**Background**

Makers of small brushless motors wind stators whose teeth point inward. By hand this is slow and uneven. They need a needle winding machine that one operator can load, start and leave. We expect to build 40 a year and sell them as middle-priced production machines: reliability comes before lowest cost.

**Goals**

- Wind at least 60 stators an hour, each with 12 teeth of 50 turns.
- Reach 500 turns a minute on the first customer's stator: 76 mm outside, 44 mm bore, 14 mm stack, slot openings 3.2 mm wide. Its insulator stands 5 mm above and below the stack at the bore.
- Take other stators later, up to 120 mm across and 80 mm high, by a change of tooling.
- Wind enamelled copper wire of 0.1 to 1.2 mm at up to 20 N tension. The wire comes from spools behind the machine.
- Lead out, hold and cut the wire ends without the operator's hands.

**Constraints**

- At most 1500 mm wide, 1250 mm deep and 2000 mm high over everything; at most 800 kg.
- Stators are loaded 800 to 1050 mm above the floor.
- Supply: 380 V three-phase with neutral, fused at 16 A; compressed air at 5 to 7 bar.
- Loaded stators stay held if power or air fails.
- Electrical equipment to IEC 60204-1; safety distances to ISO 13855.
- Indoor factory use, in shifts.
- We have a general machine-building shop with cutting, machining, welding, sheet metal and assembly, and the trade's usual suppliers of castings, mouldings, heat treatment, coating, drives, pneumatics and controls.

**Design reasoning**

## What one turn demands

A nozzle goes down one slot, crosses a tooth, comes up the next slot and crosses back. Its blade is 6.4 mm high and must clear insulator collars of 5 mm, and the cups can swing only while it does. With 10 mm beyond each face they would have 18 ms and need 43 N m rms from a drive that gives 28 N m. With 12 mm they have 24.6 ms and need 27 N m, so I take 12 mm: a stroke of 14 + 24 = 38 mm.

At 500 turns a minute, taken as a sine with the crossings overlapped, the acceleration is 0.019 m × (52.4 rad/s)² = 52 m/s² and the top speed 1.0 m/s. Moving mass therefore governs the design.

The slot opening is 3.2 mm. A blade 2.2 mm wide leaves 0.5 mm a side for all errors, and still holds a 1.4 mm way for 1.2 mm wire.

## How many stators at once, and what moves

| Choice | Taken | Alternative and why it loses |
|---|---|---|
| Stations | two, 280 mm apart | One: 600 turns take 72 s, so 50 an hour before loading. Three: 280 mm more width makes about 1635 mm |
| Crossing a tooth | the cups swing 30° | Needles that swing: a 10.7 kg motor on a head of about 9 kg needs 730 N rms; the stroke drive is rated at 365 N |
| Stroke | toothed belt and reversing servo | Screw of 5 mm lead: 11,900 rpm. Crank: its stroke must be reset between 38 and 104 mm, and it can't lift the needles clear |
| Tilting the needles | air cylinder and rack | A 400 W servo weighs 1.3 kg, the cylinder 0.26 kg, and only two positions are needed |

The head carries both needles on three slides: X 250 mm, Y 170 mm and Z 190 mm. X lays turns side by side; X and Y together lead the ends out. Their 16 × 5 screws run at 3000 rpm for 250 mm/s.

## A light head on a stiff column

The stroke belt runs on 48-tooth pulleys, 240 mm a turn. With an estimated 9 kg moving, rotor included, the stroke takes 9 × 52 = 470 N peak and 330 N rms; with a steady weight of 88 N that makes √(330² + 88²) = 342 N rms. The 3 kW servo gives 1100 N peak and 365 N continuous.

The cross beam is aluminium 7075. Its 356 × 40 × 58 mm blank weighs 2.3 kg; in steel it would be 6.5 kg. It is hollowed from behind, and the tilt gears and cylinders are sunk into it.

The nozzle tip lies on the tilt axis, so tilting doesn't move it sideways. A rack travel of 31.4 mm on a 20 mm pitch radius gives 90°, and two set screws trim the end positions. At 5 bar the cylinder draws 206 N, or 4.1 N m. The wire at 20 N, 123 mm from the axis at its eyelet, asks for 2.5 N m.

## Two cups that stay in step

One 3 kW servo drives both spindles through separate belts, 22 to 44 teeth. At the cups it gives 84 N m peak and 28 N m continuous. To swing an estimated 0.012 kg m², rotor included, by 30° in 24.6 ms takes 42 N m peak and, twice in each turn of 120 ms, 27 N m rms. Keyless locking assemblies let both cups be set to one angle, and a sensor on each spindle shows a jumped belt. Each spindle runs in a back-to-back pair of 7005 bearings.

Both cartridge bores are cut in one 25 mm station plate, and both needle-shaft bores in one beam, so each pair's pitch comes from one machine setting.

Two sprung jaws hold each stator. Springs need no air, so a failure can't release it. Two push rods behind the cups open all four jaws.

## Holding and cutting the ends

Each gripper has a 40 mm cylinder: 628 N at 5 bar. A sprung plunger clamps the supply end first, with up to 346 N. Shearing 1.2 mm copper takes about 1.13 mm² × 200 MPa = 226 N, together 572 N. The gripper post has a second seat 36 mm further out for larger cups.

## A base that keeps its shape

The frame is welded mostly from 60 × 60 × 5 tube. Its bed pads are milled as one ring after stress relief. On it lies a 40 mm bed plate of about 265 kg. A 60 mm plate would add about 130 kg and bring the machine to about 810 kg.

## Materials and processes at 40 a year

This volume repays jigs and programs but hardly patterns or moulds, so shapes suit standard stock and cutters: rounded pocket corners, and bends with an inside radius of one sheet thickness.

| Pieces | Material | Process |
|---|---|---|
| Frame, pads, jambs | S235 | sawn, welded, powder-coated |
| Skins, doors, pendant | DC01 | laser-cut; doors and pendant folded |
| Shelf, apron | stainless 304 | laser-cut, folded |
| Bed, station plate | S235 | portal-milled, nickel-plated |
| Saddle, table, column | S235 | milled, main plates ground |
| Carriage, beam, needle arms | 7075 | milled |
| Spindles, cartridges | C45 | turned, seats ground |
| Cups, jaws | C45 | cups turned and milled, jaws milled; nickel-plated |
| Tilt pinions, racks | C45 | teeth cut, then hardened |
| Blades, anvils, grip jaws | O1 | machined, hardened, ground |
| Guard | 6063 profile, polycarbonate | sawn, drilled |

Bought: servos and drives, rails, ball screws, belts, bearings, cylinders, valves, wire tensioners, carbide nozzles, ceramic guides, drag chains, light curtain and controls.

## Order of assembly

1. Weld, stress-relieve, mill and paint the base; fit feet and bed.
2. Fit the station plate, spindles, cups, index drive, push rods and grippers.
3. Fit the X slide, saddle and Y rails.
4. Build the column on its table, set it on the Y blocks, then fit the Y screw.
5. Hang the carriage plate, clamp the belt and add the beam with its needles.
6. Add electrics, shelf, guard, tensioners and pendant; lay cables and air hoses.
7. Close the ducts, fit the belt guards and the pendant's back, hang the doors, test earth and stops, then run without wire.

## Check against the brief

| Target | Verdict |
|---|---|
| 60 stators an hour | To be tested: each pair has 120 s, and winding takes 72 s at 500 turns a minute, which leaves 48 s for the ends and loading |
| 500 turns a minute | To be tested: by calculation the stroke needs 342 N rms against 365 N, and the cups, which swing while the nozzle is within 3.8 mm of its stroke's end, need 27 N m rms against 28 N m. Both margins are thin and rest on estimated masses, so the head must be weighed and the cups' torque measured |
| First stator | To be tested: the blade has 0.5 mm a side in the slot opening and 3.8 mm over the collars. But coils 2.5 mm thick on each side of their teeth leave only about 1.7 mm between neighbours near the bore, too little for the 2.2 mm blade, so the winding program lays them at most 1.7 mm thick there and thicker toward the root. Whether 50 turns then fit is part of the test, but first the buyer must name the wire: 50 turns of the 0.8 mm drawn take 32 mm² in square packing even without enamel, and half a slot has about 27 mm² |
| To 120 × 80 mm | To be tested: stroke 104 of 190 mm, but that tooling isn't designed |
| Wire 0.1 to 1.2 mm | 1.2 mm passes the 1.4 mm way; the finest wire is to be tested. Both wires come from behind, through the rear pane at 1400 mm |
| 20 N tension | Met: tensioner to 25 N, tilt 4.1 against 2.5 N m |
| Ends led, held and cut | To be tested: 628 against 572 N at 5 bar is a thin margin |
| Size | Met: about 1355 × 1128 × 1793 mm with pendant, isolator, rear handles and lamp, of 1500 × 1250 × 2000 mm |
| 800 kg | Estimated 680 kg; to be weighed |
| Loading height | Met: cup rim at 930 mm, within 800 to 1050 mm |
| Supply | Met on current: about 13 A on the busiest phase (5.2 + 5.2 + 2.5 A), fused at 16 A. With air at 5 bar the cut is to be tested |
| Stators held on failure | Met: spring jaws, 21 N each at the hook. Their 18° ramps make that about 80 N downward from both together after friction, against 20 N of wire. With the jaws open a stator rests 12 mm deep in its seat |
| IEC 60204-1 | To be tested |
| ISO 13855 | **Missed** |
| Middle price | Not costed; the parts list must be priced before release |
| Use in shifts | Not shown: 60 stators an hour mean 18,000 double strokes, and the lives of the stroke belt, Z rails, Z chains and their cables must be worked out for that |

The safety distance is the main fault. With Y fully forward, the needle holder is 111 mm behind the light curtain. At 2000 mm/s that allows 0.055 s to stop, but torque is cut only 0.05 s after a relay that itself takes 10 ms. The curtain's field also leaves 107 mm open above the station plate and over 200 mm below the lamp. Before release the curtain must move forward and the gaps be closed, and the stopping time must be measured. Still to be worked out are the curtain's place, from that time, and the guards that join it to the posts.

Other risks stay open. The idler's axle overhangs its plate and needs its nut tight to carry the peak belt pull, so the nut's tightening torque must be worked out. Only soft limits keep the head off cups and grippers, and only the drives' torque limits protect the belts. The head's forbidden zones must be worked out and tried at low speed, and the torque limits set from the belts' permitted pull.

The Z brake sits on the motor, so a broken stroke belt drops the carriage on its buffer; a sensor at the idler reports the break but can't hold the load. Hands load stators close by, so before release the carriage needs a holding device of its own that doesn't depend on the belt.

That need is missed so far: the device's force, its place and its air supply are still to be worked out. Its mass draws on the stroke drive's spare 23 N, which allows about 0.6 kg more on the head. That spare rests on an estimated 9 kg, so the head must be weighed and the drive's load worked out again before the device is chosen. The model that follows has neither the holding device nor the curtain's new place and guards.

design.py (build123d, millimetres) builds the pieces and their assembly, and ends with product, the parts list, where each made piece names the folder of its shop programs. Its other words: bodies: what moves as one, the first standing still; joins: how the copies of a body hold; joints: a tree, each at 0 in the pose drawn; stops: copies that meet at the end of a range; couples: gears, screws, belts and cables; followers: pushed along until they touch; springs: their two ends; cables: drawn only; order: each copy with the way it comes from, and how far; show: about six seconds of the product at work; bends: pressed aside as the other moves; yearly: how many are made in a year; spec: the ratings, loads, sizes and flows of such a product; drives: what moves each axis; tools: tool points with their payload; harnesses: wires and cables with their ends, holds and runs, cut to length; tolerances: datums, sizes and fits that matter, by piece. Part 1 of 8:

FILE: design.py
"""Two-station stator needle winder: sizes, helpers, layout in the order of assembly, pieces, product."""
import math
from contextlib import contextmanager
from functools import cache

from build123d import *


# ---- Base. Origin: on the floor, under the middle of the cabinet's front
WIDTH, DEPTH, HEIGHT = 960, 900, 1600
HALF = WIDTH / 2
TUBE, TUBE_WALL, TUBE_R = 60, 5, 6
LEG_X, OPENING, SIDE_SPAN = HALF - TUBE / 2, WIDTH - 2 * TUBE, DEPTH - 2 * TUBE
FOOT_Z, FOOT_PLATE, FOOT_T = 85, 100, 20
LEG_Z, SHOULDER_Z, CAP_T = FOOT_Z + FOOT_T, 585, 3
SILL_Z = LEG_Z + TUBE
BEAM_W = 100  # side beams under the neck
NECK_W, NECK_D, PAD_W, PAD_T = 870, 850, 50, 10
NECK_X, NECK_Y = (NECK_W - TUBE) / 2, (NECK_D - TUBE) / 2
BED_Z, BED_T, BED_EDGE = 695, 40, 0.5
BED_EYES, EYE_THREAD = (810, 560), {10: 25, 16: 30}  # eye bolts DIN 580: the rings of M16 turn between apron and sill; depth of each thread
SKIN_T, SKIN_X = 2, HALF - TUBE_R  # floor and side sheets
SKIN_H = SHOULDER_Z - TUBE - SILL_Z
SHELF_D, SHELF_H, SHELF_T = 200, 45, 2
DOOR_W, DOOR_H, DOOR_D, DOOR_T, DOOR_Z = 416.5, 470, 21.5, 1.5, 403
DOOR_GAP, DOOR_AJAR = 2, 4
DOOR_SETTING = 4  # of the catches and the switch
JAMB, JAMB_Y = 12, (DEPTH - NECK_D) / 2
DOOR_LIP, SEAL_W, SEAL_T = 10, 6, 5  # a door's return lips press the foam on the jambs by 30 %
LIP_SHORT = 32  # the upright lip leaves room for the punch at both ends
SEAL_X, SEAL_H = OPENING / 2 - DOOR_GAP - DOOR_LIP, DOOR_H - 2 * DOOR_LIP  # inside the seals
BOND_STUD, BOND_SCREW = (378, 500), (46, 350)  # a door's earth wire: x and z on the door, y and z on the leg
HINGE, HINGE_T, HINGE_HOLES, HINGE_Z = 50, 6, (16, 14), (232, 542)
LATCH_X, LATCH_Z = 28, 392
LATCH_CAM, LATCH_RAMP = (-DOOR_D - 3.3, -DOOR_D - 0.3), 2.2  # its ramps draw the door onto the seals
LEG_THREADS = (450, 505)  # spare, under the right upper hinge
BOLT_AT, BOLT_D, BOLT_THROW, CABINET_SWITCH_X = (-70, 11), 8, 14, 85  # the bolts are inside the left doors
PANEL_Y, PANEL_W, PANEL_H, PANEL_T, PANEL_Z = 603, 750, 400, 6, 373  # mounting plate, tapped from both sides: air in front, electrics behind
PANEL_BAR, PANEL_BAR_Z = (40, 6), (187, 555)
DIN_X, DIN_L, DIN_SCREWS, DIN_Z, TERMINALS_Z = -195, 310, 192, (122, -73), 466  # rails on the mounting plate
DUCT, DUCT_L, DUCT_SLOTS, DUCTS = (40, 60, 1.8), 260, 20, ((185, 393), (205, 200), (-160, 200))  # wide, high, wall; x and z of each
PANEL_HOLE, MANIFOLD_Z = (345, 393), 275
VALVES, VALVE_PITCH, VALVE_PORTS, VALVE_TOP = 6, 23, (-12, 8), 60
HOSE_BRIDGE, HOSE_BRIDGE_Y = (260, 40, 97), 425  # long, wide, high: takes the hoses' weight off the valves
MANIFOLD_INLET, REGULATOR_PORT, REGULATOR_SCREWS = (VALVES * VALVE_PITCH / 2 + 12, 0, 18), (25, 0, 36), 60
EXHAUSTS = [(MANIFOLD_INLET[0] - 6, s * 16, MANIFOLD_INLET[2]) for s in (-1, 1)]
GLAND_Y, LEAD_GLAND_Y, GLAND_Z, NECK_HOLE = 790, 735, SHOULDER_Z + TUBE / 2, 22  # in the neck: mains on the left, air and the regulator's lead on the right
SHELF_WAY, SHELF_GLAND, SHELF_BORE = (300, 110, -22), 16, 14.5  # each of the shelf's cables passes a gland in the bed's front edge and a bore to a hole from below: x, y and z in the bed
SHELF_GLANDS = {"Left shelf gland": 4.5, "Right shelf gland": 6.8}  # the cable that each seals on
SHELF_NOTCH = (30, -10)  # round that gland: wide, and up to
SERVO_DRIVE, DRIVE_LUG, BUS_SOCKETS = {"Large": (110, 260, 200), "Small": (40, 168, 170)}, 13, (20, -30)  # wide, high, deep
UNIT_FOOT, TIE_MOUNT = 6.5, (19, 4.5)
EARTH_BAR, EARTH_BAR_AT, EARTH_WAYS, EARTH_PITCH = (80, 12, 10), (22, 240), 6, 8
SOCKETS = {"pluggable 5.08 4": (21, 9, 8), "pluggable 5.08 3": (16, 9, 8), "pluggable 3.81 5": (20, 7.5, 6), "pluggable 3.81 2": (8.6, 7.5, 6),  # long, wide, deep
           "Micro-Fit 2x3": (10.5, 7.5, 6), "RJ45": (11.9, 6.9, 13), "D-sub 15": (26.5, 9, 6)}
SIGNAL_SOCKETS = {"encoder": (1, 135, "Micro-Fit 2x3"), "control in": (-1, 120, "pluggable 3.81 5"), "control out": (-1, 150, "pluggable 3.81 5")}  # on top or below, and off the plate
DRIVE_SOCKETS = {"Small": {"motor": (1, 85, "pluggable 5.08 4"), "supply": (-1, 70, "pluggable 5.08 3"), **SIGNAL_SOCKETS},
                 "Large": {"motor": (1, 85, "ferrule"), "supply": (-1, 72, "ferrule"), "brake": (1, 172, "pluggable 3.81 2"), **SIGNAL_SOCKETS}}
DRIVE_TERMINAL_PITCH = 10  # the large drives take 400 V at fixed screw terminals for 630 V and 32 A
CONTROLLER_BUS, SCREEN_SOCKETS = (45, -20), {"pluggable 5.08 3": (-60, -20, -35), "RJ45": (-20, 20, -35)}
LINE_HOLE, X_MOTOR_HOLE, LINE_HOLE_D = (350, 320), (-345, 680), 30  # in the bed: at both sides for hoses and sensors, and for the X motor
VENTS_AT, REGULATOR_AT = {-1: (270, -50), 1: (-270, 50)}, (220, 60)  # on the side sheets, behind and above their middle: the fan's air passes the drives, then the index motor
FAN_FRAME, FAN_CUT, FAN_SCREWS, FAN_DEPTH = 204, 177, 192, 85
ISOLATOR_Y, ISOLATOR_BOX, ISOLATOR_WALL, ISOLATOR_BLOCK = 560, (200, 80, 60), 4, (44, 60, 50)  # on the bed's left edge, under the guard door
GROMMETS = {"Left grommet": (LINE_HOLE_D, 16.5), "Right grommet": (LINE_HOLE_D, 14), "Motor grommet": (LINE_HOLE_D, 12), "Hose grommet": (20, 12.5)}  # hole, and the bundle that the membrane closes on
CLAMP_W, CLAMP_T, CLAMP_EAR = 12, 2, 7  # saddle clamps of the head's lines

# ---- Guard
PROFILE, SLOT, LIP, SLOT_ROOM, SLOT_FLOOR, CORE = 40, 8.2, 4.5, 20, 12.25, 6.8  # slot I8
ROOF_T, ROOF_HOLE, ROOF_SCREWS = 3, 10, 320
NUT_CLIP = (5, 0.3)  # wide and thick: a slot nut's spring clip presses on the slot's floor, so that it stays put in an upright post
POST_X, POST_L, EAVES_Z = HALF - PROFILE / 2, HEIGHT - ROOF_T - BED_Z, HEIGHT - ROOF_T
RAIL_X, RAIL_Y = WIDTH - 2 * PROFILE, DEPTH - 2 * PROFILE
LOW_RAIL_Z, MID_RAIL_Z, TOP_RAIL_Z = BED_Z + PROFILE / 2, 1140, EAVES_Z - PROFILE / 2
REAR_PANE_T, PANE_PLAY, PANE_REBATE = 8, 3, (12, 0.6)  # room to grow; the rim is routed to a thickness that always enters the slot
PANE_IN = SLOT_FLOOR - PANE_PLAY / 2
REAR_PANE_W, REAR_PANE_H = RAIL_X + 2 * PANE_IN, [apart - PROFILE + SLOT_FLOOR + PANE_IN for apart in (MID_RAIL_Z - LOW_RAIL_Z, TOP_RAIL_Z - MID_RAIL_Z)]
SASH_W, SASH_H, SASH, SASH_T, SASH_WALL, SASH_PORT = 407, 812, 40, 20, 5, 25
SASH_Z, SASH_HINGE_Z = (LOW_RAIL_Z + TOP_RAIL_Z) / 2, 280
SIDE_PANE_T, GROOVE, GROOVE_W = 6, 8, 6.5
SIDE_PANE_W, SIDE_PANE_H = SASH_W - 2 * (SASH - GROOVE) - PANE_PLAY / 2, SASH_H - 2 * (SASH - GROOVE) - PANE_PLAY
BAR_L, BAR_Z, END_CAP_T = 740, 1317, 3
HANGER_L = TOP_RAIL_Z - BAR_Z - PROFILE
CURTAIN_X, CURTAIN_Z, CURTAIN_L, CURTAIN_W, CURTAIN_D, CURTAIN_CAP = 430, 1087, 413, 34, 32, 7
STRAP_T = 3
LAMP_L, LAMP_Z, LAMP_W = 576, 1518, 36
TOWER_AT, TOWER_D, TOWER_FLANGE, TOWER_BOLTS, TOWER_BASE, TOWER_TIER = (-434, 48), 50, 5.5, 38, 61, 44
TENSIONER_X, DANCER_AT, DANCER_TIP = -211, (27, -120, 128), (-180, 30)
BRAKE_WHEEL, GUIDE_ROLLERS, DIAL_AT, KNOB_AT, FEED_KNOB = (-60, 72), ((-148, 62), (-135, 38), (5, 72)), (-20, -105, 100), (-5, -160, 110), (-135, 54)
WIRE_D, WIRE_IN_Z = 0.8, 1400  # the enamelled wires, and where they pass the rear pane
WIPER_AT, WIPER = (38, 68), (16, 4)  # a slit felt disc that cleans the wire

# ---- Pendant and buttons
PENDANT_W, PENDANT_H, PENDANT_D, PENDANT_T, PENDANT_Z, PENDANT_TURN = 280, 285, 100, 1.5, 1432, 20
PENDANT_BRACKET_H, PENDANT_BRACKET_T = 70, 4
SCREEN, SCREEN_CUT, SCREEN_GLASS, SCREEN_UP = (206, 150), (192, 138), (154, 90), 56
BUTTON_HOLE, BUTTON_NOTCH, BUTTON_PITCH, BUTTON_ROWS = 22.3, (3.2, 13), 52, (-56, -108)
PENDANT_KEYS = (("selector", "green", "green", "green", "selector"), ("green", "red", "yellow", "green", "stop"))
PENDANT_USES = ("automatic", "home", "clamp", "cut", "both stations", "run", "pause", "reset", "jog", "pendant stop")
SELECTOR_SETTINGS = (0, 90)  # degrees clockwise
PENDANT_BUTTONS = [((k - 2) * BUTTON_PITCH, v, kind) for v, row in zip(BUTTON_ROWS, PENDANT_KEYS) for k, kind in enumerate(row)]
SHELF_BUTTONS = [(s * 386, y, kind) for s in (-1, 1) for y, kind in ((-160, "green"), (-95, "red"))] + [(380, -40, "stop")]
LAMP_SWITCH_AT = (43, -20)
SPARE_CUP_AT, SPARE_CUP_TURN = (-251, -116), 70
ON_SHELF = ((("Unwound stator", "Black insulator"), -414, -42, 0), (("Wound stator", "Coil former", "Coils"), -153, -72, 0),  # the parts of each sample, x, y and turn
            (("Insulated stator", "White insulator"), -76, -72, 25), (("Insulated stator", "White insulator"), -14, -76, 55))
CONDUIT_D, CONDUIT_TOP, CONDUIT_Y = 18, (-118, -64), 130
CONDUIT_LOOP = ((528, 60, 1140), (552, 75, 1010), (598, 90, 875), (641, 105, 740), (625, 115, 635), (560, 125, 580), (495, 130, 605))

# ---- Stations. Origin: on the station plate, on a spindle's axis
PITCH, STATION_Y, STEP_Z = 280, 170, 790
STATION_X = (-PITCH / 2, PITCH / 2)
STEP_W, STEP_Y, STEP_T, APRON_T = 740, (15, 278), 25, 1.5
RISER_X, RISER = 335, (30, 240, STEP_Z - STEP_T - BED_Z)
CARTRIDGE_D, CARTRIDGE_L, CARTRIDGE_FLANGE, CARTRIDGE_BOLTS = 64, 125, (90, 10), 77
CARTRIDGE_SHANK, BEARING_CAP_T, BEARING_CAP_BOLTS, NOSE_BEARING_Z = 63, 13, 55, -9
SHAFT_SEAL, SPINDLE_JOURNAL = (32, 7), 25.004  # bore and width of the seal over the nose bearing; shaft seats 7005, k4
SPINDLE_END, SPINDLE_THREAD = (20, -220), (-135, -126.5)
SMALL_BEARING, BEARING_FLANGE = (12, 28, 8), (30.5, 1.5)  # 6001, and the flange of F6001
CUP_Z, CUP_D, CUP_BORE, CUP_H, CUP_FLOOR, CUP_RIM, CUP_SPIGOT, CUP_BOLTS = 36, 84, 64, 104, 10, (92, 8), 20, 34
CUP_FOOT, RIM_CONE, SPINDLE_RIM, SPINDLE_NECK = (52, 12), 4, 4, (28, 10)  # the cup's sole and the height of its cone; the spindle's nose tapers on to its neck: across, and above the plate
SPINDLE_COLLAR = (50, 3)  # it covers the seal
CUP_PANEL = (36.5, 88)  # sunk between two ribs, above and below each window: its floor from the axis, and its top
FLUTE_D, FLUTE_DEPTH, FLUTE_PITCH, FLUTE_TOPS = 10, 2.5, 22.5, (56, 85, 85)  # between the ribs: three in each quarter, counted from the jaw
CUP_SUNK = 5.5  # counterbores of every cup: its screws go 7.5 into the spindle
CUP_WINDOW, CUP_DOWEL, CUP_DOWEL_HOLE = (30, 45, 53.5), (5, CUP_BOLTS / 2), 5.05  # a cup lifts off its dowel by hand
FINGER_NOTCH = (22, 9)  # wide and deep, in front and behind: the fingers take the stator by its flanks
SPARE_CUP_D, SPARE_CUP_BORE, SPARE_CUP_H, SPARE_CUP_SLOTS = 68, 53, 110, (-30, 30)
LEAD_NOTCH, LEAD_NOTCHES = (16, 9), 8  # wide and deep; the leads are laid round the lugs between them
SPARE_HOLES = (5, 58, 32)  # for a tommy bar, which lifts the cup off its spigot: size, height and angle
SMALL_STATOR, SPARE_KEY_Z = (60, 32), 97  # outside and bore; the spare cup's key lies across its wall
SPARE_STOP, SPARE_STOP_Z, SPARE_NIP = (4, 14), 87, 0.5  # the empty cup's jaws rest on pins; a stator stands this much higher and lifts them off
INSULATOR_T, YOKE, TOOTH_W, TOOTH_TIP = 0.8, 6, 5, 2  # of the stators
CROWNS, LEAD_POST, COIL_BUILD = (5, 6), (9, 13), (2.5, 5)  # an insulator's inner and outer crown above the stack; a post, wide and high; a coil's thickness in the slot and at its heads
CUP_RELIEF = (70, 7)  # across and deep, under the seat: it takes the lower crown of the stator's insulator
STATOR_KEY, KEY_PIN = (36, 165), (3, 26)  # radius and angle of the pin that sets the stator's slots, and its size: it is pressed in below the relief
STATOR_D, STATOR_BORE, STACK, STATOR_SEAT, SLOTS = 76, 44, 14, 12, 12
SEAT_PLAY, SEAT_LAND, SEAT_MOUTH = 0.1, 4, 0.8  # only the land locates; above it the seat opens in a cone, so that a stator can't cock
STATOR_Z = CUP_H - STATOR_SEAT + STACK  # the top of either stator in its cup
SPARE_INSET = (STATOR_D - SMALL_STATOR[0]) / 2
JAW_PIVOT, JAW_W, JAW_R, JAW_SPRING_Z, JAW_OPEN = (37, 71), 10, (49, 55), 36, 6.3
JAW_SPRING_R, JAW_SPRING_L, JAW_PIN, JAW_EYE, JAW_CORNER = 36, 15, (4, 24), 4.05, 3.2
JAW_OVER, JAW_RAMP = 2.8, 18
LEAD_PIN_R, LEAD_PIN_ANGLES = 42, (40, 68, 112, 140, 220, 248, 292, 320)
PUSH_RODS = ((50, 24), (70, 32))  # behind the spindles, above the plate
PUSH_ROD_D, PUSH_ROD_L, PUSH_Z, PUSH_STROKE = 10, 575, 50, 25
FINGER_X, FINGER_T, ROD_BLOCK_X, ROD_BLOCK_T, UNCLAMP_X, UNCLAMP_WALL = 80.5, 12, (-250, 0, 250), 16, 320, 14
FINGER_SEATS = [UNCLAMP_X - 7 - x - FINGER_X - FINGER_T / 2 for x in STATION_X]  # along a push rod
ROD_BUSH_D, FINGER_FLAT, FLAT = 14, 24, 0.5  # FLAT: depth of a flat under a set screw
BLADE_D, BLADE_EDGE, BLADE_LAND, BLADE_FLATS = 16, 5.5, 2.5, 14  # the edge's place across the blade, and its height over the land
GRIP_JAW, GRIP_JAW_X, GRIP_JAW_PROUD = (8, 12), -1.6, 1  # sprung, in the blade: it clamps the supply end before the edge cuts
GRIP_SPRING_L, GRIP_PIN, GRIP_EYE, GRIP_EYE_Z = 18, (2.5, 14), 5, 5
GRIPPER_AT, GRIPPER_Z, GRIPPER_POST, GRIPPER_STROKE = (71, -75), 120, (38, 40, 82), 10
GRIPPER_GAP = 6  # takes no finger; the rest of the cylinder's stroke presses the edge home and allows for regrinding
GRIPPER_SHIFT = 36  # a second seat for the post, clear of the cup of a stator of 130
GRIPPER_POST_Y, POST_SCREWS = -27, (10, 9)  # one diagonal holds the post, the other the bracket
GRIPPER_WALL, ANVIL_FLANGE, ANVIL_SLOT, ANVIL_SLOT_W, ANVIL_L, BLADE_PIN = 10, 8, 37, 10, 45, (6.5, 17)
ANVIL_NOSE, WIRE_SILL, ANVIL_MOUTH = (24, 26), -5, 3  # a bevel leads the wire in; drawn down over the sill it crosses jaw and edge
BLADE_L = GRIPPER_WALL + ANVIL_SLOT - GRIPPER_GAP - 7
BLADE_HEEL = WIRE_SILL + 1.5  # the edge ends here, on the anvil's ground face
ANVIL_ROOT, BLADE_ROOT, BLADE_RELIEF = 1, 0.5, (6, 2.5)  # radii in the hardened pieces; the round relief of the blade's thread
GRIP_SEAT = BLADE_L - GRIP_JAW[1] - GRIP_SPRING_L
GRIP_PIN_Z = BLADE_L + GRIP_JAW_PROUD - GRIP_JAW[1] + GRIP_EYE_Z - (GRIP_EYE - GRIP_PIN[0]) / 2
POST_FLUTES, SLEEVE_D = (18, 5, 3), 18  # the flutes: apart, wide, deep
SLEEVE_AT, SLEEVE_H, SLEEVE_BORE, HOSE_HOLE_Y = (88, -136), 28, 14.5, 96
SLEEVE_BARB, SLEEVE_SLOTS = (0.4, 3), (5, 15)  # four fingers catch under the plate: barb's height and length, slots' width and length
OUTLET, SMALL_OUTLET = (24, 0, 11), (22, 0, 12)  # where the hose leaves a speed control
BELT_BACK, BELT_LAND, BELT_GROOVE = {5: 1.2, 8: 1.55}, {5: 0.57, 8: 0.69}, {5: (3.2, 2.1), 8: (5.4, 3.4)}  # HTD 5M and 8M
INDEX_PITCH, INDEX_TEETH, INDEX_BELT_W, INDEX_MOTOR_Y = 8, (22, 44), 20, 63
INDEX_Z, INDEX_TRACK, INDEX_TRACK_W, MOTOR_PULLEY_L = 598, 14, INDEX_BELT_W + 2, 50
PULLEY_HUB, PULLEY_ENDS, PULLEY_FLANGE, PULLEY_BEAD = 90, (-14, 14), (118, 2), 0.8  # the hub's edges are rolled over the flanges in a bead
FLAG_Z, FLAG_R, FLAG_T = 635, 24, 10
INDEX_PLATE_Z, INDEX_PLATE, INDEX_POSTS = 559, (144, 210, 12), (72, 176)
MOTOR_POST_AF, MOTOR_POST_L = 24, BED_Z - BED_T - INDEX_PLATE_Z - INDEX_PLATE[2]
BELT_GUARD, BELT_GUARD_T, GUARD_WINDOW = (222, 254, 109), 1.5, (136, 148)  # one half; the window lets the motor slide
GUARD_FLANGE, GUARD_TAB_Y, GUARD_SCREWS_X, LEAD_SLOT = 20, -92, (40, 180), 10

# ---- Slides. The head is parked PARK_X to the right of the cups
PARK_X = 146
X_RANGE, Y_RANGE, Z_RANGE = (-236, 14), (-120, 50), (-150, 40)
X_TRAVEL, Y_TRAVEL = X_RANGE[1] - X_RANGE[0], Y_RANGE[1] - Y_RANGE[0]
RAIL_PITCH = 60
RAIL = {20: dict(w=20, h=17.5, waist=14.6, screw=5, hole=6, head=9.5, sink=8.5, top=30, gap=4.6, block=(77.5, 44), steel=50.5, holes=(36, 32), deep=6, nipple=6),
        15: dict(w=15, h=15, waist=11, screw=4, hole=4.5, head=7.5, sink=5.3, top=28, gap=4.3, block=(61.4, 34), steel=39.4, holes=(26, 26), deep=5, nipple=4)}
SERVO = {60: dict(bolts=70, hole=5.5, spigot=(50, 3), flange=7.5, shaft=(14, 30), cover=56),
         130: dict(bolts=145, hole=9, spigot=(110, 6), flange=12, shaft=(24, 65), cover=90)}
MOTORS = {"Slide motor": (60, 100), "Stroke motor": (130, 236), "Index motor": (130, 208)}  # flange and length
MOTOR_KEY, PINION_KEY = (24, 8, 3.3), (12, 4, 1.8)  # keyed hubs 24 and 12: bore, width and depth of the keyway
COMPACT = {32: dict(side=47, holes=32.5, dead=44), 40: dict(side=54.5, holes=38, dead=45)}  # ISO 21287
PORT_IN, G18 = 8.2, 9.73
REED_SLOT = (4, 2.5, 2.6)  # C-slot: diameter, its middle under the face, mouth
X_RAIL_L, X_RAIL_MID, X_RAIL_Y, X_BLOCKS, RAIL_RISER = 520, 35, (370, 650), 80, (40, 30)
SCREW_D, SCREW_LEAD, SCREW_Z, SUPPORT_Z = 16, 5, 35, 25  # ball screws on BK12 and BF12
SCREW_SPARE, NUT_SEAT, MOTOR_AT = 74, 18, -101  # from the screw's shoulder: thread beyond the travel, nut's seat at its stop, motor's flange
SCREW_BUFFER = (28, 10, 21)  # outside, long, bore: it passes between the heads of the nut's screws and meets the flange
NUT_PORT = 157.5  # angle of the grease hole in a ball nut's flange
X_SHOULDER, Y_SHOULDER, Y_SCREW_X, X_NUT_W, NUT_BODY = -200, 563, -185, 58, 28
Y_NUT_SCREWS, Y_NUT_DOWELS = (60, 73), (48, 85)  # from the screw's axis; the dowels take the thrust and its moment
SADDLE_NOTCH = (32, 78)  # clears the X motor, which stands far enough in to be drawn off inside the guard
SADDLE_X, SADDLE_Y, SADDLE_T = (-225, 150), (300, 715), 20
SADDLE_Z = BED_Z + RAIL_RISER[1] + RAIL[20]["top"]
SLIDE_Y = sum(X_RAIL_Y) / 2
Y_RAIL_L, Y_RAIL_X, Y_BLOCKS = 400, 120, (43, 173)
DATUM_EDGE = 3  # height of the shoulder that a rail is pushed against
SENSOR_UP, SENSOR_OUT, SENSOR_GAP = 20, 22, 1  # a home sensor's axis above its holder's sole, its face ahead of the holder's origin, and its air gap
X_CHAIN = dict(r=75, high=30, wide=54, bar=2, pitch=26, fixed=52, moving=145)
X_CHAIN_AT, HEAD_HOLE, HEAD_HOLE_D = (-115, 825), (88, 772), 80
HEAD_SLEEVE, HEAD_BUNDLE = ((-7, 7, 0), (-0.62, 0.52, 0.58)), 21  # where and which way the lines leave the head's grommet
X_CHAIN_TOP, CHAIN_FOOT, CHAIN_SCREWS = BED_Z + 2 * X_CHAIN["r"] + X_CHAIN["high"] + 1, 34, 34
X_BRACKET_X, X_BRACKET_W, MAST_AT = 41, 70, (152, 975)  # the bracket takes the chain's moving end, and its mast the loop to the column

# ---- Column. Origin: on the table, midway between the rails' seats
COLUMN_Y, TABLE_T, TABLE_W, TABLE_Y = 437, 15, 290, (0, 213)
COLUMN_Z = SADDLE_Z + SADDLE_T + RAIL[20]["top"] + TABLE_T
CHEEK_X, CHEEK_T, CHEEK_H, CHEEK_D = 80, 20, 442, (190, 90)
CHEEK_TOOLING = ((160, 50), (160, 150))  # holes that hold a cheek on the mill
CHEEK_LINES = (95, 160)  # hole for the lines to a Z chain
INSIDE = 2 * CHEEK_X - CHEEK_T
TOP_PLATE, WALL_Y, WALL_T, WALL_H = (190, 108, 15), 48, 20, 180
Z_RAIL_L, Z_RAIL_MID = 430, 224
STROKE_PITCH, STROKE_TEETH, STROKE_BELT_W, STROKE_PULLEY_L, BELT_Y, MOTOR_Z, IDLER_Z = 5, 48, 25, 34, 23, 66, 366  # belt 840 long
STROKE_R = STROKE_TEETH * STROKE_PITCH / (2 * math.pi)
PULLEY_GUARD, PULLEY_GUARD_T = ((-42, INSIDE / 2 - 2), 34, 106), 1.5  # from and to, foot, high: clear of the stop dog
PULLEY_GUARD_NOTCH = (22, 91)  # from, and down to: belt clamp and jaw can overrun by 14, twice what the buffer gives at 2 m/s
BUFFER, BUFFER_AT = (18, 18), (-53, 24)
STOP_BLOCK, STOP_SCREWS = (26, (12, 46), 24), (21, 38)  # thick, from and to, high; on the left cheek
IDLER_PLATE, IDLER_NOTCH, IDLER_SCREWS, JACK_X = (-86, 66), (95, -46), (-25, 40), 40
IDLER_W, IDLER_FLANGE, IDLER_BOLTS, AXLE_SOCKET = 28, (81, 3), 56, (6, 4)
IDLER_AXLE_L = IDLER_W / 2 + WALL_Y - BELT_Y + WALL_T + 10
BELT_SENSOR, BELT_SENSOR_TURN = (27, 10, 6), 25  # behind the idler
Z_CHAIN = dict(r=48, high=15, wide=24, bar=2.5, pitch=20, fixed=120, moving=100)
Z_CHAIN_AT, Z_CHAIN_SCREWS, Z_CHAIN_END = (143, 38.5, 364.5), 8, (17, 5.5)  # the end bracket's face behind the carriage's front, and its web

# ---- Carriage. Origin: on the plate's front, midway between the tilt shafts
PLATE_W, PLATE_Z, PLATE_T, Z_BLOCKS = 204, (-27, 101), 12, (15, 77)
PLATE_WINDOWS = ((-43, 63, 27, 31), (45, 63, 20, 31))
CARRIAGE_Y, CARRIAGE_Z = COLUMN_Y - RAIL[15]["top"] - PLATE_T, 1012
CLAMP_Z, CLAMP_H, CLAMP_SCREWS_Z = 81, 36, 90  # at the upper stop the jaw has 8.5 to the idler's flanges
DOG_Z, DOG_H = -9, 30  # the stop dog behind the plate
JAW_GROOVES = [k * STROKE_PITCH for k in range(-3, 4)]
CLAMP_Y = COLUMN_Y + BELT_Y - CARRIAGE_Y
CROSS_BEAM = (356, 40, 58)
GREASE_HOLE, KNOCK_HOLE = (4, 108), 5  # in its front: to the pinions' rooms, size and x; to the dowels
BEAM_HOLLOW, BEAM_FRONT = (92, 26), 6  # it is lightened from behind
CLIP_Z, CLIP_POST, CLIP_REACH, CLIP_BORE = 22, 25, 10, 8.2  # behind the beam, for the lines from a Z chain
GEAR_Y, BEAM_TOP = -CROSS_BEAM[1] / 2, CROSS_BEAM[2] / 2
PINION_TEETH, GEAR_W = 40, 12  # module 1; pinion and rack lie inside the beam
PINION_FLAT, PINION_ROOM, PINION_FLOOR = 10, (-24, 35), -13
TILT_STOP, TILT_STOP_X, STOP_WELL = (6, 16), 13, (16, 8)  # two set screws set the needle upright and flat; their lock nuts lie in wells
PINION_R = PINION_TEETH / 2
TILT_TRAVEL, TILT_STROKE = PINION_R * math.pi / 2, 35  # the piston stays clear of both caps
RACK_X, RACK_W, RACK_LUG, RACK_TOP, RACK_PLAY = (-37.5, 18), 16, 2, 44, 0.05  # its back is flush with the beam; the lug takes the piston rod
RACK_WAY, RACK_CORNER, RACK_FLOOR = 55.5, 3.5, PINION_R - 1 - RACK_PLAY  # end and floor of its groove in the beam
RACK_GUIDE, GUIDE_W, GUIDE_TOP, GUIDE_SCREWS = (-10, 64), 38, 47, (-3, 47)  # it covers lug and piston rod
GUIDE_WAY = 19.5  # width of its tunnel: the rod's nut passes at any turn
TILT_CYLINDER_AT, TILT_TROUGH, TROUGH_W, TILT_MOUNT_H, TILT_MOUNT_T = (86, 34.5), (65, 194), 32, 30, 10  # a cylinder lies sunk in a trough of the beam
TROUGH_Z = TILT_CYLINDER_AT[1] - TILT_MOUNT_H / 2
TILT_BORE, TILT_BARREL, TILT_CAP, TILT_ROD, TILT_NOSE = 25, 26.5, (27, 16), 10, (22, 20)  # ISO 6432; it draws in to lay the needle flat against the wire's pull
TILT_L, TILT_THREAD, TILT_NUT = 69.5 + TILT_STROKE, (28, 50), (27, 8)  # the body; the rod's thread, drawn in; the nose nut: flats, high
TILT_ROD_PITCH, ROD_NUT = 1.25, (16, 5)  # rod thread M10 x 1.25; its thin nut: flats, high
TILT_PORTS = (TILT_CAP[1] / 2, TILT_L - TILT_CAP[1] / 2)
ARM_Y, ARM_T, ARM_H, ARM_W, ARM_HUB, ARM_HOLES, ARM_PILOT = -47, 10, 100, 38, 46, 32, 12
NEEDLE_AT, NEEDLE_D, NEEDLE_END, HOLDER_T, HOLDER_REBATE = (-20, -172), 12, -10, 16, 2
HOLDER_W, EYELET_X, EYELET_HOLE = 36, -12, 6.1  # the wire comes from the dancer through a ceramic eyelet in the holder, and a roller turns it into the nozzle
ROLLER, ROLLER_ROOT, ROLLER_AT, ROLLER_PIN = (14, 5), 11, (-2, 12), (3, 10)  # across and wide; its groove; its axis, from the bar's and the nozzle's
ROLLER_SLOT, ROLLER_PIN_HOLE = (ROLLER[1] + 0.2, 20), 3.05  # in the bar: wide, and up to; the pin slips in after hardening
NOZZLE_MOUTH = 4  # width of the flare behind and above its inlet
NOZZLE_SHANK, NOZZLE_BLADE, NOZZLE_WAY, NOZZLE_BENDS = 8, (2.2, 6.4), 1.4, (3.2, 2.4)  # a flat blade, wide and high; the wire's radii at inlet and lip

# ---- Units as sold
BUTTON_BEZEL = 29.5  # bezel diameter
BUTTON_BEZEL_H = 11  # bezel height
BUTTON_THREAD = 22  # barrel thread, major diameter
BUTTON_BUTTON = 22.5  # button diameter
BUTTON_RAISE = 6  # button's top above the bezel
BUTTON_TRAVEL = 4  # button travel
BUTTON_PANEL = 2  # panel thickness for which the nut is drawn
BUTTON_BLOCKS = [-10, 10]  # x of each contact block's middle
BUTTON_BLOCK_L = 40  # contact block length, along y
BUTTON_DEPTH = 52  # depth behind the panel's front
SELECTOR_REACH = 14  # handle's length from the axis to its pointer end
SELECTOR_BEZEL = 30  # bezel diameter
SELECTOR_RIM = 9  # bezel height above the panel
SELECTOR_FACE = 23  # diameter of the turning part in the bezel
SELECTOR_TALL = 25  # highest point above the panel
SELECTOR_DRAWN = 45
SELECTOR_PANEL = 2  # panel thickness that the nut is drawn for
ANGULAR_BORE = 25  # bore
ANGULAR_OD = 47  # outside diameter
ANGULAR_B = 12  # width
ANGULAR_R = 0.6  # corner radius, smallest
ANGULAR_BALL = 6.38  # ball diameter
ANGULAR_N = 15  # balls
LOCKING_ASSEMBLY_BORE = 20  # shaft, h8 to h11
LOCKING_ASSEMBLY_OD = 47  # hub's bore, H8 to H11
LOCKING_ASSEMBLY_L = 20  # length of the rings
LOCKING_ASSEMBLY_H = 26  # length over the screw heads
LOCKING_ASSEMBLY_SCREW = 6  # socket head screws, 12.9
LOCKING_ASSEMBLY_N = 8  # screws
STUD_M = 5  # thread, major diameter
STUD_PITCH = 0.8  # thread pitch
STUD_L = 12  # length from the sheet, flange included
STUD_FLANGE = 6.5  # flange diameter
STUD_H = 1  # flange thickness, 0.7 to 1.4

# ---- Fasteners
CLEARANCE = {3: 3.4, 4: 4.5, 5: 5.5, 6: 6.6, 8: 9, 10: 11}
CAP_HEAD = {3: (5.5, 2.5), 4: (7, 3), 5: (8.5, 4), 6: (10, 5), 8: (13, 6), 10: (16, 8)}  # ISO 4762: head, key
BUTTON_HEAD = {3: (5.7, 1.65, 2), 4: (7.6, 2.2, 2.5), 5: (9.5, 2.75, 3), 6: (10.5, 3.3, 4), 8: (14, 4.4, 5)}  # ISO 7380: head, height, key
COUNTERBORE = {3: 6.5, 4: 8, 5: 10, 6: 11, 8: 15, 10: 18}
THREAD_PITCH = {3: 0.5, 4: 0.7, 5: 0.8, 6: 1, 8: 1.25, 10: 1.5, 16: 2}
SUNK_HEAD = 2.24  # ISO 10642: head to thread
WASHER = (8.4, 16, 1.6)  # ISO 7089 M8
LOCK_NUT = {12: (22, 17, 8, 3), 25: (38, 32, 9, 5)}  # outside, face, height, slots
CLINCH = {4: (5.4, 7.9), 5: (6.4, 8.7)}  # clinch nuts: shank, body
RING_T = 0.8  # a ring terminal

# ---- Fits
LEAD_IN = 0.5  # chamfer on seats, spigots and turned edges
SLIP, PRESS = 0.03, 0.015  # a spigot's play; the interference of a bearing ring or an m6 pin
HARD_PLAY = 0.08  # of a plunger in a bore that is hardened after it is sized
TIGHT_SEAT = {2.5: 2.49, 3: 2.99, 4: 3.99, 6: 5.99}  # reamers for the pins that only their fit holds

UP, DOWN, LEFT, RIGHT, FRONT, BACK = (0, 0, 1), (0, 0, -1), (-1, 0, 0), (1, 0, 0), (0, -1, 0), (0, 1, 0)
SIDES, CUT = (-1, 1), Mode.SUBTRACT


# ======== Patterns and features

def at(origin, z=UP, x=None):
    """A place with its z, and if given its x, along those ways."""
    return Plane(origin=origin, z_dir=z, x_dir=x).location


def grid(a, b):
    return [(i * a / 2, j * b / 2) for i in SIDES for j in SIDES]


def polar(r, angle):
    return r * math.cos(math.radians(angle)), r * math.sin(math.radians(angle))


def bolt_circle(d, n=4, start=45):
    return [polar(d / 2, start + k * 360 / n) for k in range(n)]


def rail_holes(length):
    n = int((length - 14) // RAIL_PITCH) + 1
    return [(k - (n - 1) / 2) * RAIL_PITCH for k in range(n)]


def span(size, middle=0):
    return middle - size / 2, middle + size / 2


def block(x, y, z, mode=Mode.ADD):
    """A box between two values on each axis."""
    with Locations((min(x), min(y), min(z))):
        Box(*(abs(b - a) for a, b in (x, y, z)), align=Align.MIN, mode=mode)


def boss(d, length, *starts, way=UP, mode=Mode.ADD):
    with Locations(*[at(start, way) for start in starts or [(0, 0, 0)]]):
        Cylinder(d / 2, length, align=(Align.CENTER, Align.CENTER, Align.MIN), mode=mode)


def bore(d, length, *starts, way=UP):
    boss(d, length, *starts, way=way, mode=CUT)


def countersink(d, size, *starts, way=UP):
    """A 90 degree chamfer of that size at the mouth of holes of diameter d."""
    with Locations(*[at(start, way) for start in starts or [(0, 0, 0)]]):
        Cone(d / 2 + size, d / 2, size, align=(Align.CENTER, Align.CENTER, Align.MIN), mode=CUT)


def seat(d, length, *starts, way=UP):
    """A bore that fits, with a lead-in at its mouth."""
    bore(d, length, *starts, way=way)
    countersink(d, LEAD_IN, *starts, way=way)


def outline(*corners):
    """A sketch through corners (u, v) or (u, v, radius)."""
    turn = sum(a[0] * b[1] - a[1] * b[0] for a, b in zip(corners, corners[1:] + corners[:1]))
    with BuildSketch() as sketch:
        Polygon(*[c[:2] for c in corners[::1 if turn > 0 else -1]], align=None)
        for u, v, radius in (c for c in corners if len(c) == 3):
            fillet(sketch.vertices().sort_by_distance((u, v, 0))[0], radius)
    return sketch.sketch


def oblong(u, v, radius=0):
    """A sketch between two values on each axis."""
    return outline(*[(u[i], v[j], radius)[:3 if radius else 2] for i, j in ((0, 0), (1, 0), (1, 1), (0, 1))])


def pad(sketch, axis, ends, mode=Mode.ADD):
    """Extrudes a sketch between two values of an axis. Its (u, v) are (y, z) for X, (x, z) for Y and (x, y) for Z."""
    plane = {"X": Plane.YZ.offset(min(ends)), "Y": Plane.XZ.offset(-max(ends)), "Z": Plane.XY.offset(min(ends))}[axis]
    extrude(plane * sketch, abs(ends[1] - ends[0]), dir=plane.z_dir, mode=mode)


def turned(*corners, mode=Mode.ADD):
    """Revolves corners (radius, z) about z."""
    revolve(Plane.XZ * outline(*corners), Axis.Z, mode=mode)


def stepped(start, *steps, hole=0, edge=0):
    """A shaft or sleeve along z from start, in steps (diameter, end). Each outer corner with room for it gets the chamfer edge, or the third size of its step."""
    ends = [start, *(step[1] for step in steps)]
    mouth = edge if hole else 0
    corners = [(Vector(hole / 2, start), mouth), *[(Vector(d / 2, z), own[0] if own else edge) for (d, end, *own), begin in zip(steps, ends) for z in (begin, end)], (Vector(hole / 2, ends[-1]), mouth)]
    section = []
    for (before, _), (corner, size), (after, _) in zip(corners[-1:] + corners, corners, corners[1:] + corners[:1]):
        legs = (before - corner, after - corner)
        chamfered = size and legs[1].cross(legs[0]).Z > 0 and min(leg.length for leg in legs) > 1.5 * size
        section += [corner + leg.normalized() * size for leg in legs] if chamfered else [corner]
    turned(*[(p.X, p.Y) for p in section])


def bent(thickness, *path):
    """The section of a strip that lies left of a path, with inside radii of one thickness."""
    ways = [(Vector(b) - Vector(a)).normalized() for a, b in zip(path, path[1:])]
    near, far = [], []
    for point, before, after in zip(path, ways[:1] + ways, ways + ways[-1:]):
        other = Vector(point) + Vector(UP).cross(before + after) * thickness / (1 + before.dot(after))
        turn = round(before.cross(after).Z, 6)
        near.append((*point, thickness * (2 if turn > 0 else 1))[:3 if turn else 2])
        far.append((other.X, other.Y, thickness * (1 if turn > 0 else 2))[:3 if turn else 2])
    return outline(*near, *far[::-1])


def tray(w, h, depth, t):
    """A sheet with its face on z = 0 and four flanges folded to -z, which meet edge to edge at the corners."""
    for size, other, axis in ((w, h, "Y"), (h, w, "X")):
        pad(bent(t, (size / 2, -depth), (size / 2, 0), (-size / 2, 0), (-size / 2, -depth)), axis, span(other - 4 * t))
        for s in SIDES:
            pad(oblong((s * size / 2, s * (size / 2 - t)), (-depth, -2.5 * t)), axis, span(other - 2 * t - 0.4))


def tube(length, w=TUBE):
    """Frame tube along x."""
    pad(oblong(span(w), span(TUBE), TUBE_R), "X", span(length))
    pad(oblong(span(w - 2 * TUBE_WALL), span(TUBE - 2 * TUBE_WALL), TUBE_R - TUBE_WALL), "X", span(length), CUT)


def hexagon(flats):
    with BuildSketch() as sketch:
        RegularPolygon(flats / 2, 6, major_radius=False)
    return sketch.sketch


def slots(width, travel, *middles):
    """Slots for adjustment along v."""
    with BuildSketch() as sketch:
        with Locations(*middles):
            SlotCenterToCenter(travel, width, rotation=90)
    return sketch.sketch


@cache
def profile_section():
    face = PROFILE / 2
    half = [(SLOT / 2, face), (SLOT / 2, face - LIP), (SLOT_ROOM / 2, face - LIP), (SLOT_ROOM / 2, 13), (face - SLOT_FLOOR - 3, face - SLOT_FLOOR)]
    with BuildSketch() as sketch:
        RectangleRounded(PROFILE, PROFILE, 3)
        with PolarLocations(0, 4):
            Polygon(*half[::-1], *[(-u, v) for u, v in half], align=None, mode=CUT)
        with GridLocations(30, 30, 2, 2):
            Circle(3, mode=CUT)
        Circle(CORE / 2, mode=CUT)
    return sketch.sketch


def sash_section():
    """Window profile: u from its outer edge, with a screw port and the pane's groove."""
    with BuildSketch() as sketch:
        Rectangle(SASH, SASH_T, align=(Align.MIN, Align.CENTER))
        with Locations((11, 0)):
            RectangleRounded(14, SASH_T - 2 * SASH_WALL, 1, mode=CUT)
        with Locations((16, 0)):
            RectangleRounded(4, COUNTERBORE[6] + 2, 1, mode=CUT)  # room for the corner screws' heads
        with Locations((SASH_PORT, 0)):
            Circle(2.5, mode=CUT)
        with Locations((SASH, 0)):
            Rectangle(2 * GROOVE, GROOVE_W, mode=CUT)
    return sketch.sketch


def pitch_radius(pitch, teeth):
    return teeth * pitch / (2 * math.pi)


def pulley_section(pitch, teeth):
    radius, (wide, deep) = pitch_radius(pitch, teeth) - BELT_LAND[pitch], BELT_GROOVE[pitch]
    with BuildSketch() as sketch:
        Circle(radius)
        with PolarLocations(radius, teeth):
            SlotOverall(2 * deep, wide, mode=CUT)
    return sketch.sketch


def belt_section(pitch, teeth, centres, spans=SIDES):
    """A belt round two pulleys, at the origin and at u = centres."""
    (r1, r2), (wide, deep) = (pitch_radius(pitch, count) for count in teeth), BELT_GROOVE[pitch]
    lean = math.degrees(math.acos((r1 - r2) / centres))
    free = math.sqrt(centres ** 2 - (r1 - r2) ** 2)
    with BuildSketch() as sketch:
        for out, mode in ((BELT_BACK[pitch], Mode.ADD), (-BELT_LAND[pitch], CUT)):
            (a, b), (c, d) = polar(r1 + out, lean), polar(r2 + out, lean)
            with BuildLine():
                ThreePointArc((a, b), (-r1 - out, 0), (a, -b))
                Line((a, -b), (centres + c, -d))
                ThreePointArc((centres + c, -d), (centres + r2 + out, 0), (centres + c, d))
                Line((centres + c, d), (a, b))
            make_face(mode=mode)
        spots = [Vector(polar(r1 - BELT_LAND[pitch] - deep + wide / 2, lean)) + Vector(polar((k + 0.5) * pitch, lean - 90)) for k in range(3, int(free / pitch) - 3)]
        with Locations(*[(p.X, s * p.Y) for p in spots for s in spans]):
            Circle(wide / 2 - 0.1)
    return sketch.sketch


def keyway(shaft, width, deep, ends):
    """A keyed bore along z, its keyway toward +y (DIN 6885)."""
    seat(shaft, ends[1] - ends[0], (0, 0, ends[0]))
    countersink(shaft, LEAD_IN, (0, 0, ends[1]), way=DOWN)
    block(span(width), (0, shaft / 2 + deep), ends, CUT)


def core_size(hole):
    """The tap drill."""
    return round(hole["d"] - hole["pitch"] + 0.01, 1)


def screw_holes(part, piece):
    """Drills the holes that the layout's screws and pins need in a piece. A blind hole that would leave a thin floor goes through."""
    box, sizes = part.part.bounding_box(), {}
    for hole in HOLES[piece]:
        d, depth, along, start = (hole[word] for word in ("d", "depth", "along", "at"))
        across = round(max((corner - start).dot(Vector(along)) for corner in (box.min, box.max)), 3)
        cuts = [(d, depth)]
        if hole["kind"] == "tap":
            core = depth + 2 * hole["pitch"]
            cuts = [(d, across)] if across < core else [(d, depth), (core_size(hole), across if across < core + 0.2 * d + 1.5 else core)]
        elif hole["kind"] == "ream" and across < depth + 0.2 * d + 2:
            cuts = [(d, across)]
        for cut in cuts:
            sizes.setdefault((hole["kind"] == "countersink", *cut, along), []).append(start)
    for (cone, d, depth, along), starts in sizes.items():
        (countersink if cone else bore)(d, depth, *starts, way=along)


# ======== Layout: each copy's place and body, its screws and joins, and the step at which it goes on

PLACES, HOLES, BODIES, JOINS, ORDER, JOINTS, COUPLES, STOPS, DRIVES, FOLLOWERS, SPRINGS, BENDS = {}, {}, {"frame": []}, [], [], [], [], [], [], [], [], []
MODULES, STEPS, LOADING, STEP_OF = [(Location(), "frame")], [ORDER], {}, {}


@contextmanager
def module(place=Location(), body=None):
    """Within it, places and ways count from this place, and copies belong to this body."""
    MODULES.append((MODULES[-1][0] * place, body or MODULES[-1][1]))
    yield
    MODULES.pop()


def point(p=(0, 0, 0), place=None):
    return tuple(round(v, 4) + 0.0 for v in ((MODULES[-1][0] if place is None else place) * Pos(p)).position)


def heading(way, place=None):
    return tuple(round(v, 6) + 0.0 for v in Axis((0, 0, 0), way).located(MODULES[-1][0] if place is None else place).direction)


def place_of(copy):
    piece, _, number = copy.rpartition("-")
    return PLACES[piece][int(number) - 1]


def new(piece, place=Location(), body=None):
    PLACES.setdefault(piece, []).append(MODULES[-1][0] * place)
    copy = f"{piece}-{len(PLACES[piece])}"
    BODIES.setdefault(body or MODULES[-1][1], []).append(copy)
    return copy


def step(copies, way=UP, travel=60, then=None, **how):
    """The copies' way out of their place: travel along way, and then one more move if they lie in a recess."""
    if then:
        how["path"] = [point(move, Rot(*MODULES[-1][0].orientation)) for move in (Vector(way) * travel, then)]
    STEPS[-1].append({"put": list(copies), **(how or ({"from": heading(way), "travel": travel} if STEPS[-1] else {}))})
    STEP_OF.update({copy: (STEPS[-1], STEPS[-1][-1]) for copy in copies})
    return copies


def put(piece, place=Location(), way=UP, travel=60, body=None, then=None, **joins):
    """One copy in a step of its own; joins such as weld=[copies]."""
    copy, = step([new(piece, place, body)], way, travel, then)
    JOINS.extend([copy, other, kind] for kind, others in joins.items() for other in others)
    return copy


@contextmanager
def group(name, way=UP, travel=60, then=None):
    """What is built aside, then put on as one."""
    STEPS.append([])
    yield
    steps = STEPS.pop()
    STEPS[-1].append({"group": name, "steps": steps})
    step(["@" + name], way, travel, then)


def joint(name, kind, axis, origin=(0, 0, 0), limits=None, **more):
    """The body of that name moves on the module's body."""
    JOINTS.append({"name": name, "type": kind, "on": MODULES[-1][1], "moves": name, "at": point(origin), "axis": heading(axis), **({"range": list(limits)} if limits else {}), **more})
    return name


def drill(copy, start, way, d, depth, kind, pitch=None):
    """Notes a hole in the copy's piece, in the piece's coordinates. Depth counts from the screw's seat."""
    place = place_of(copy).inverse() * MODULES[-1][0]
    hole = {"kind": kind, "at": point(start, place), "along": heading(way, place), "d": d, "depth": depth, **({"pitch": pitch or THREAD_PITCH[d]} if kind == "tap" else {})}
    holes = HOLES.setdefault(copy.rpartition("-")[0], [])
    if hole not in holes:
        holes.append(hole)


def screws(d, length, seats, way, through=(), into=None, sunk=0, head="Cap", travel=None, then=None):
    """Screws with their heads toward way, on seats or sunk under them: clear through some copies, tapped into another."""
    out, copies = Vector(way), []
    for spot in (Vector(s) - out * sunk for s in seats):
        copies.append(new(f"{head} screw M{d}x{length}", at(spot, way)))
        for copy in through:
            drill(copy, spot, -out, CLEARANCE[d], length + 2, "clear")
        if sunk:
            drill(through[0], spot, out, COUNTERBORE[d], sunk, "counterbore")
        if head == "Sunk":
            drill(through[0], spot, -out, CLEARANCE[d], (SUNK_HEAD * d - CLEARANCE[d]) / 2, "countersink")
        if into:
            drill(into, spot, -out, d, length + 2 * THREAD_PITCH[d], "tap")
    return step(copies, way, travel or length + sunk + 2, then)


def washers(spots, way, travel=20):
    """M8 washers over slots; returns the seats of their screws."""
    step([new("Washer M8", at(spot, way)) for spot in spots], way, travel)
    return [Vector(spot) + Vector(way) * WASHER[2] for spot in spots]


def dowels(d, length, spots, way, fixed, located=None, proud=None, hole=None):
    """Pins pressed into a face that looks toward way. The copy that they locate has just been put: they go in before it, and the second is a diamond pin, relieved toward the first."""
    proud, pins = proud or length // 2 - 1, []
    for spot in spots:
        piece, toward = ("Diamond pin", Vector(spots[0]) - spot) if located and pins else ("Dowel", None)
        pins.append(new(f"{piece} {d}x{length}", at(Vector(spot) - Vector(way) * (length - proud), way, toward)))
        JOINS.append([pins[-1], fixed, "press"])
        drill(fixed, spot, -Vector(way), d if located else TIGHT_SEAT[d], length - proud + 1.5, "ream")
        if located:
            drill(located, spot, way, hole or d, proud + 1.5, "ream")
    step(pins, way, length + 2)
    if located:
        STEPS[-1].insert(-1, STEPS[-1].pop())


def sling_threads(copy, spots, d=10):
    """For eye bolts"""
    for spot in spots:
        drill(copy, spot, DOWN, d, EYE_THREAD[d], "tap")

def vent(copy):
    """In the underside of a tube that is welded shut"""
    with module(MODULES[-1][0].inverse() * place_of(copy)):
        drill(copy, (0, 0, -TUBE / 2), UP, 5, TUBE_WALL + 1, "clear")


def set_screw(d, length, tip, way, into, wall, travel=None, then=None):
    drill(into, Vector(tip) + Vector(way) * wall, -Vector(way), d, wall + 1, "tap")
    return put(f"Set screw M{d}x{length}", at(Vector(tip) + Vector(way) * length, way), way, travel or wall + 2, then=then)


def profile(piece, place, way=UP, travel=60):
    """A guard profile, which takes its slot nuts and end screws before it goes on."""
    with group(f"{piece.lower()} {len(PLACES.get(piece, [])) + 1}", way, travel):
        copy = put(piece, place)
        LOADING[copy] = STEPS[-1]
    return copy


def end_screw(rail, end, post):
    """A button screw in the rail's core; its head slides into the other profile's slot, and the key reaches it through a hole."""
    STEPS.append(LOADING[rail])
    with module(MODULES[-1][0].inverse() * place_of(rail)):
        way = UP if end > 0 else DOWN
        spot = (0, 0, end + math.copysign(LIP, end))
        screws(8, 25, [spot], way, into=rail, head="Button")
        drill(post, spot, way, 6, PROFILE - LIP, "clear")
    STEPS.pop()


def slot_screws(d, length, seats, way, through, rail, grip, **how):
    """Button screws into slot nuts, which their spring clips hold in place until then; grip is from the seats to the profile's face."""
    along = Vector(heading(UP, MODULES[-1][0].inverse() * place_of(rail)))
    for spot in seats:
        nut = new(f"Slot nut M{d}", at(Vector(spot) - Vector(way) * (grip + LIP), way, along))
        JOINS.append([nut, rail, "clamp"])
        LOADING[rail].append({"put": [nut], "from": heading(along), "travel": round(HALF - point(place=place_of(rail).inverse() * place_of(nut))[2])})
    LOADING[rail].sort(key=lambda s: -s.get("travel", math.inf))
    screws(d, length, seats, way, through, head="Button", **how)


def clinch_nuts(sheet, thickness, spots, way, d=5):
    """Pressed into a sheet from the side toward way."""
    for spot in spots:
        drill(sheet, spot, -Vector(way), CLINCH[d][0], thickness, "clear")
        put(f"Clinch nut M{d}", at(spot, way), way, 25, press=[sheet])


def bearing(name, place, way, housing, shaft, outer=None, inner=None):
    """Both rings in one step; outer and inner name their bodies."""
    rings = step([new(f"{name} outer ring", place, outer), new(f"{name} inner ring", place, inner)], way, 115)
    JOINS.extend([ring, seat, "press"] for ring, seat in zip(rings, (housing, shaft)) if seat)
    return rings


MIDDLE = Pos(0, DEPTH / 2, 0)
FACES = {"front": Location(), "rear": Pos(0, DEPTH, 0) * Rot(0, 0, 180)}
SADDLE = Pos(PARK_X, SLIDE_Y, SADDLE_Z)
COLUMN = Pos(PARK_X, COLUMN_Y, COLUMN_Z)
CARRIAGE = Pos(PARK_X, CARRIAGE_Y, CARRIAGE_Z)
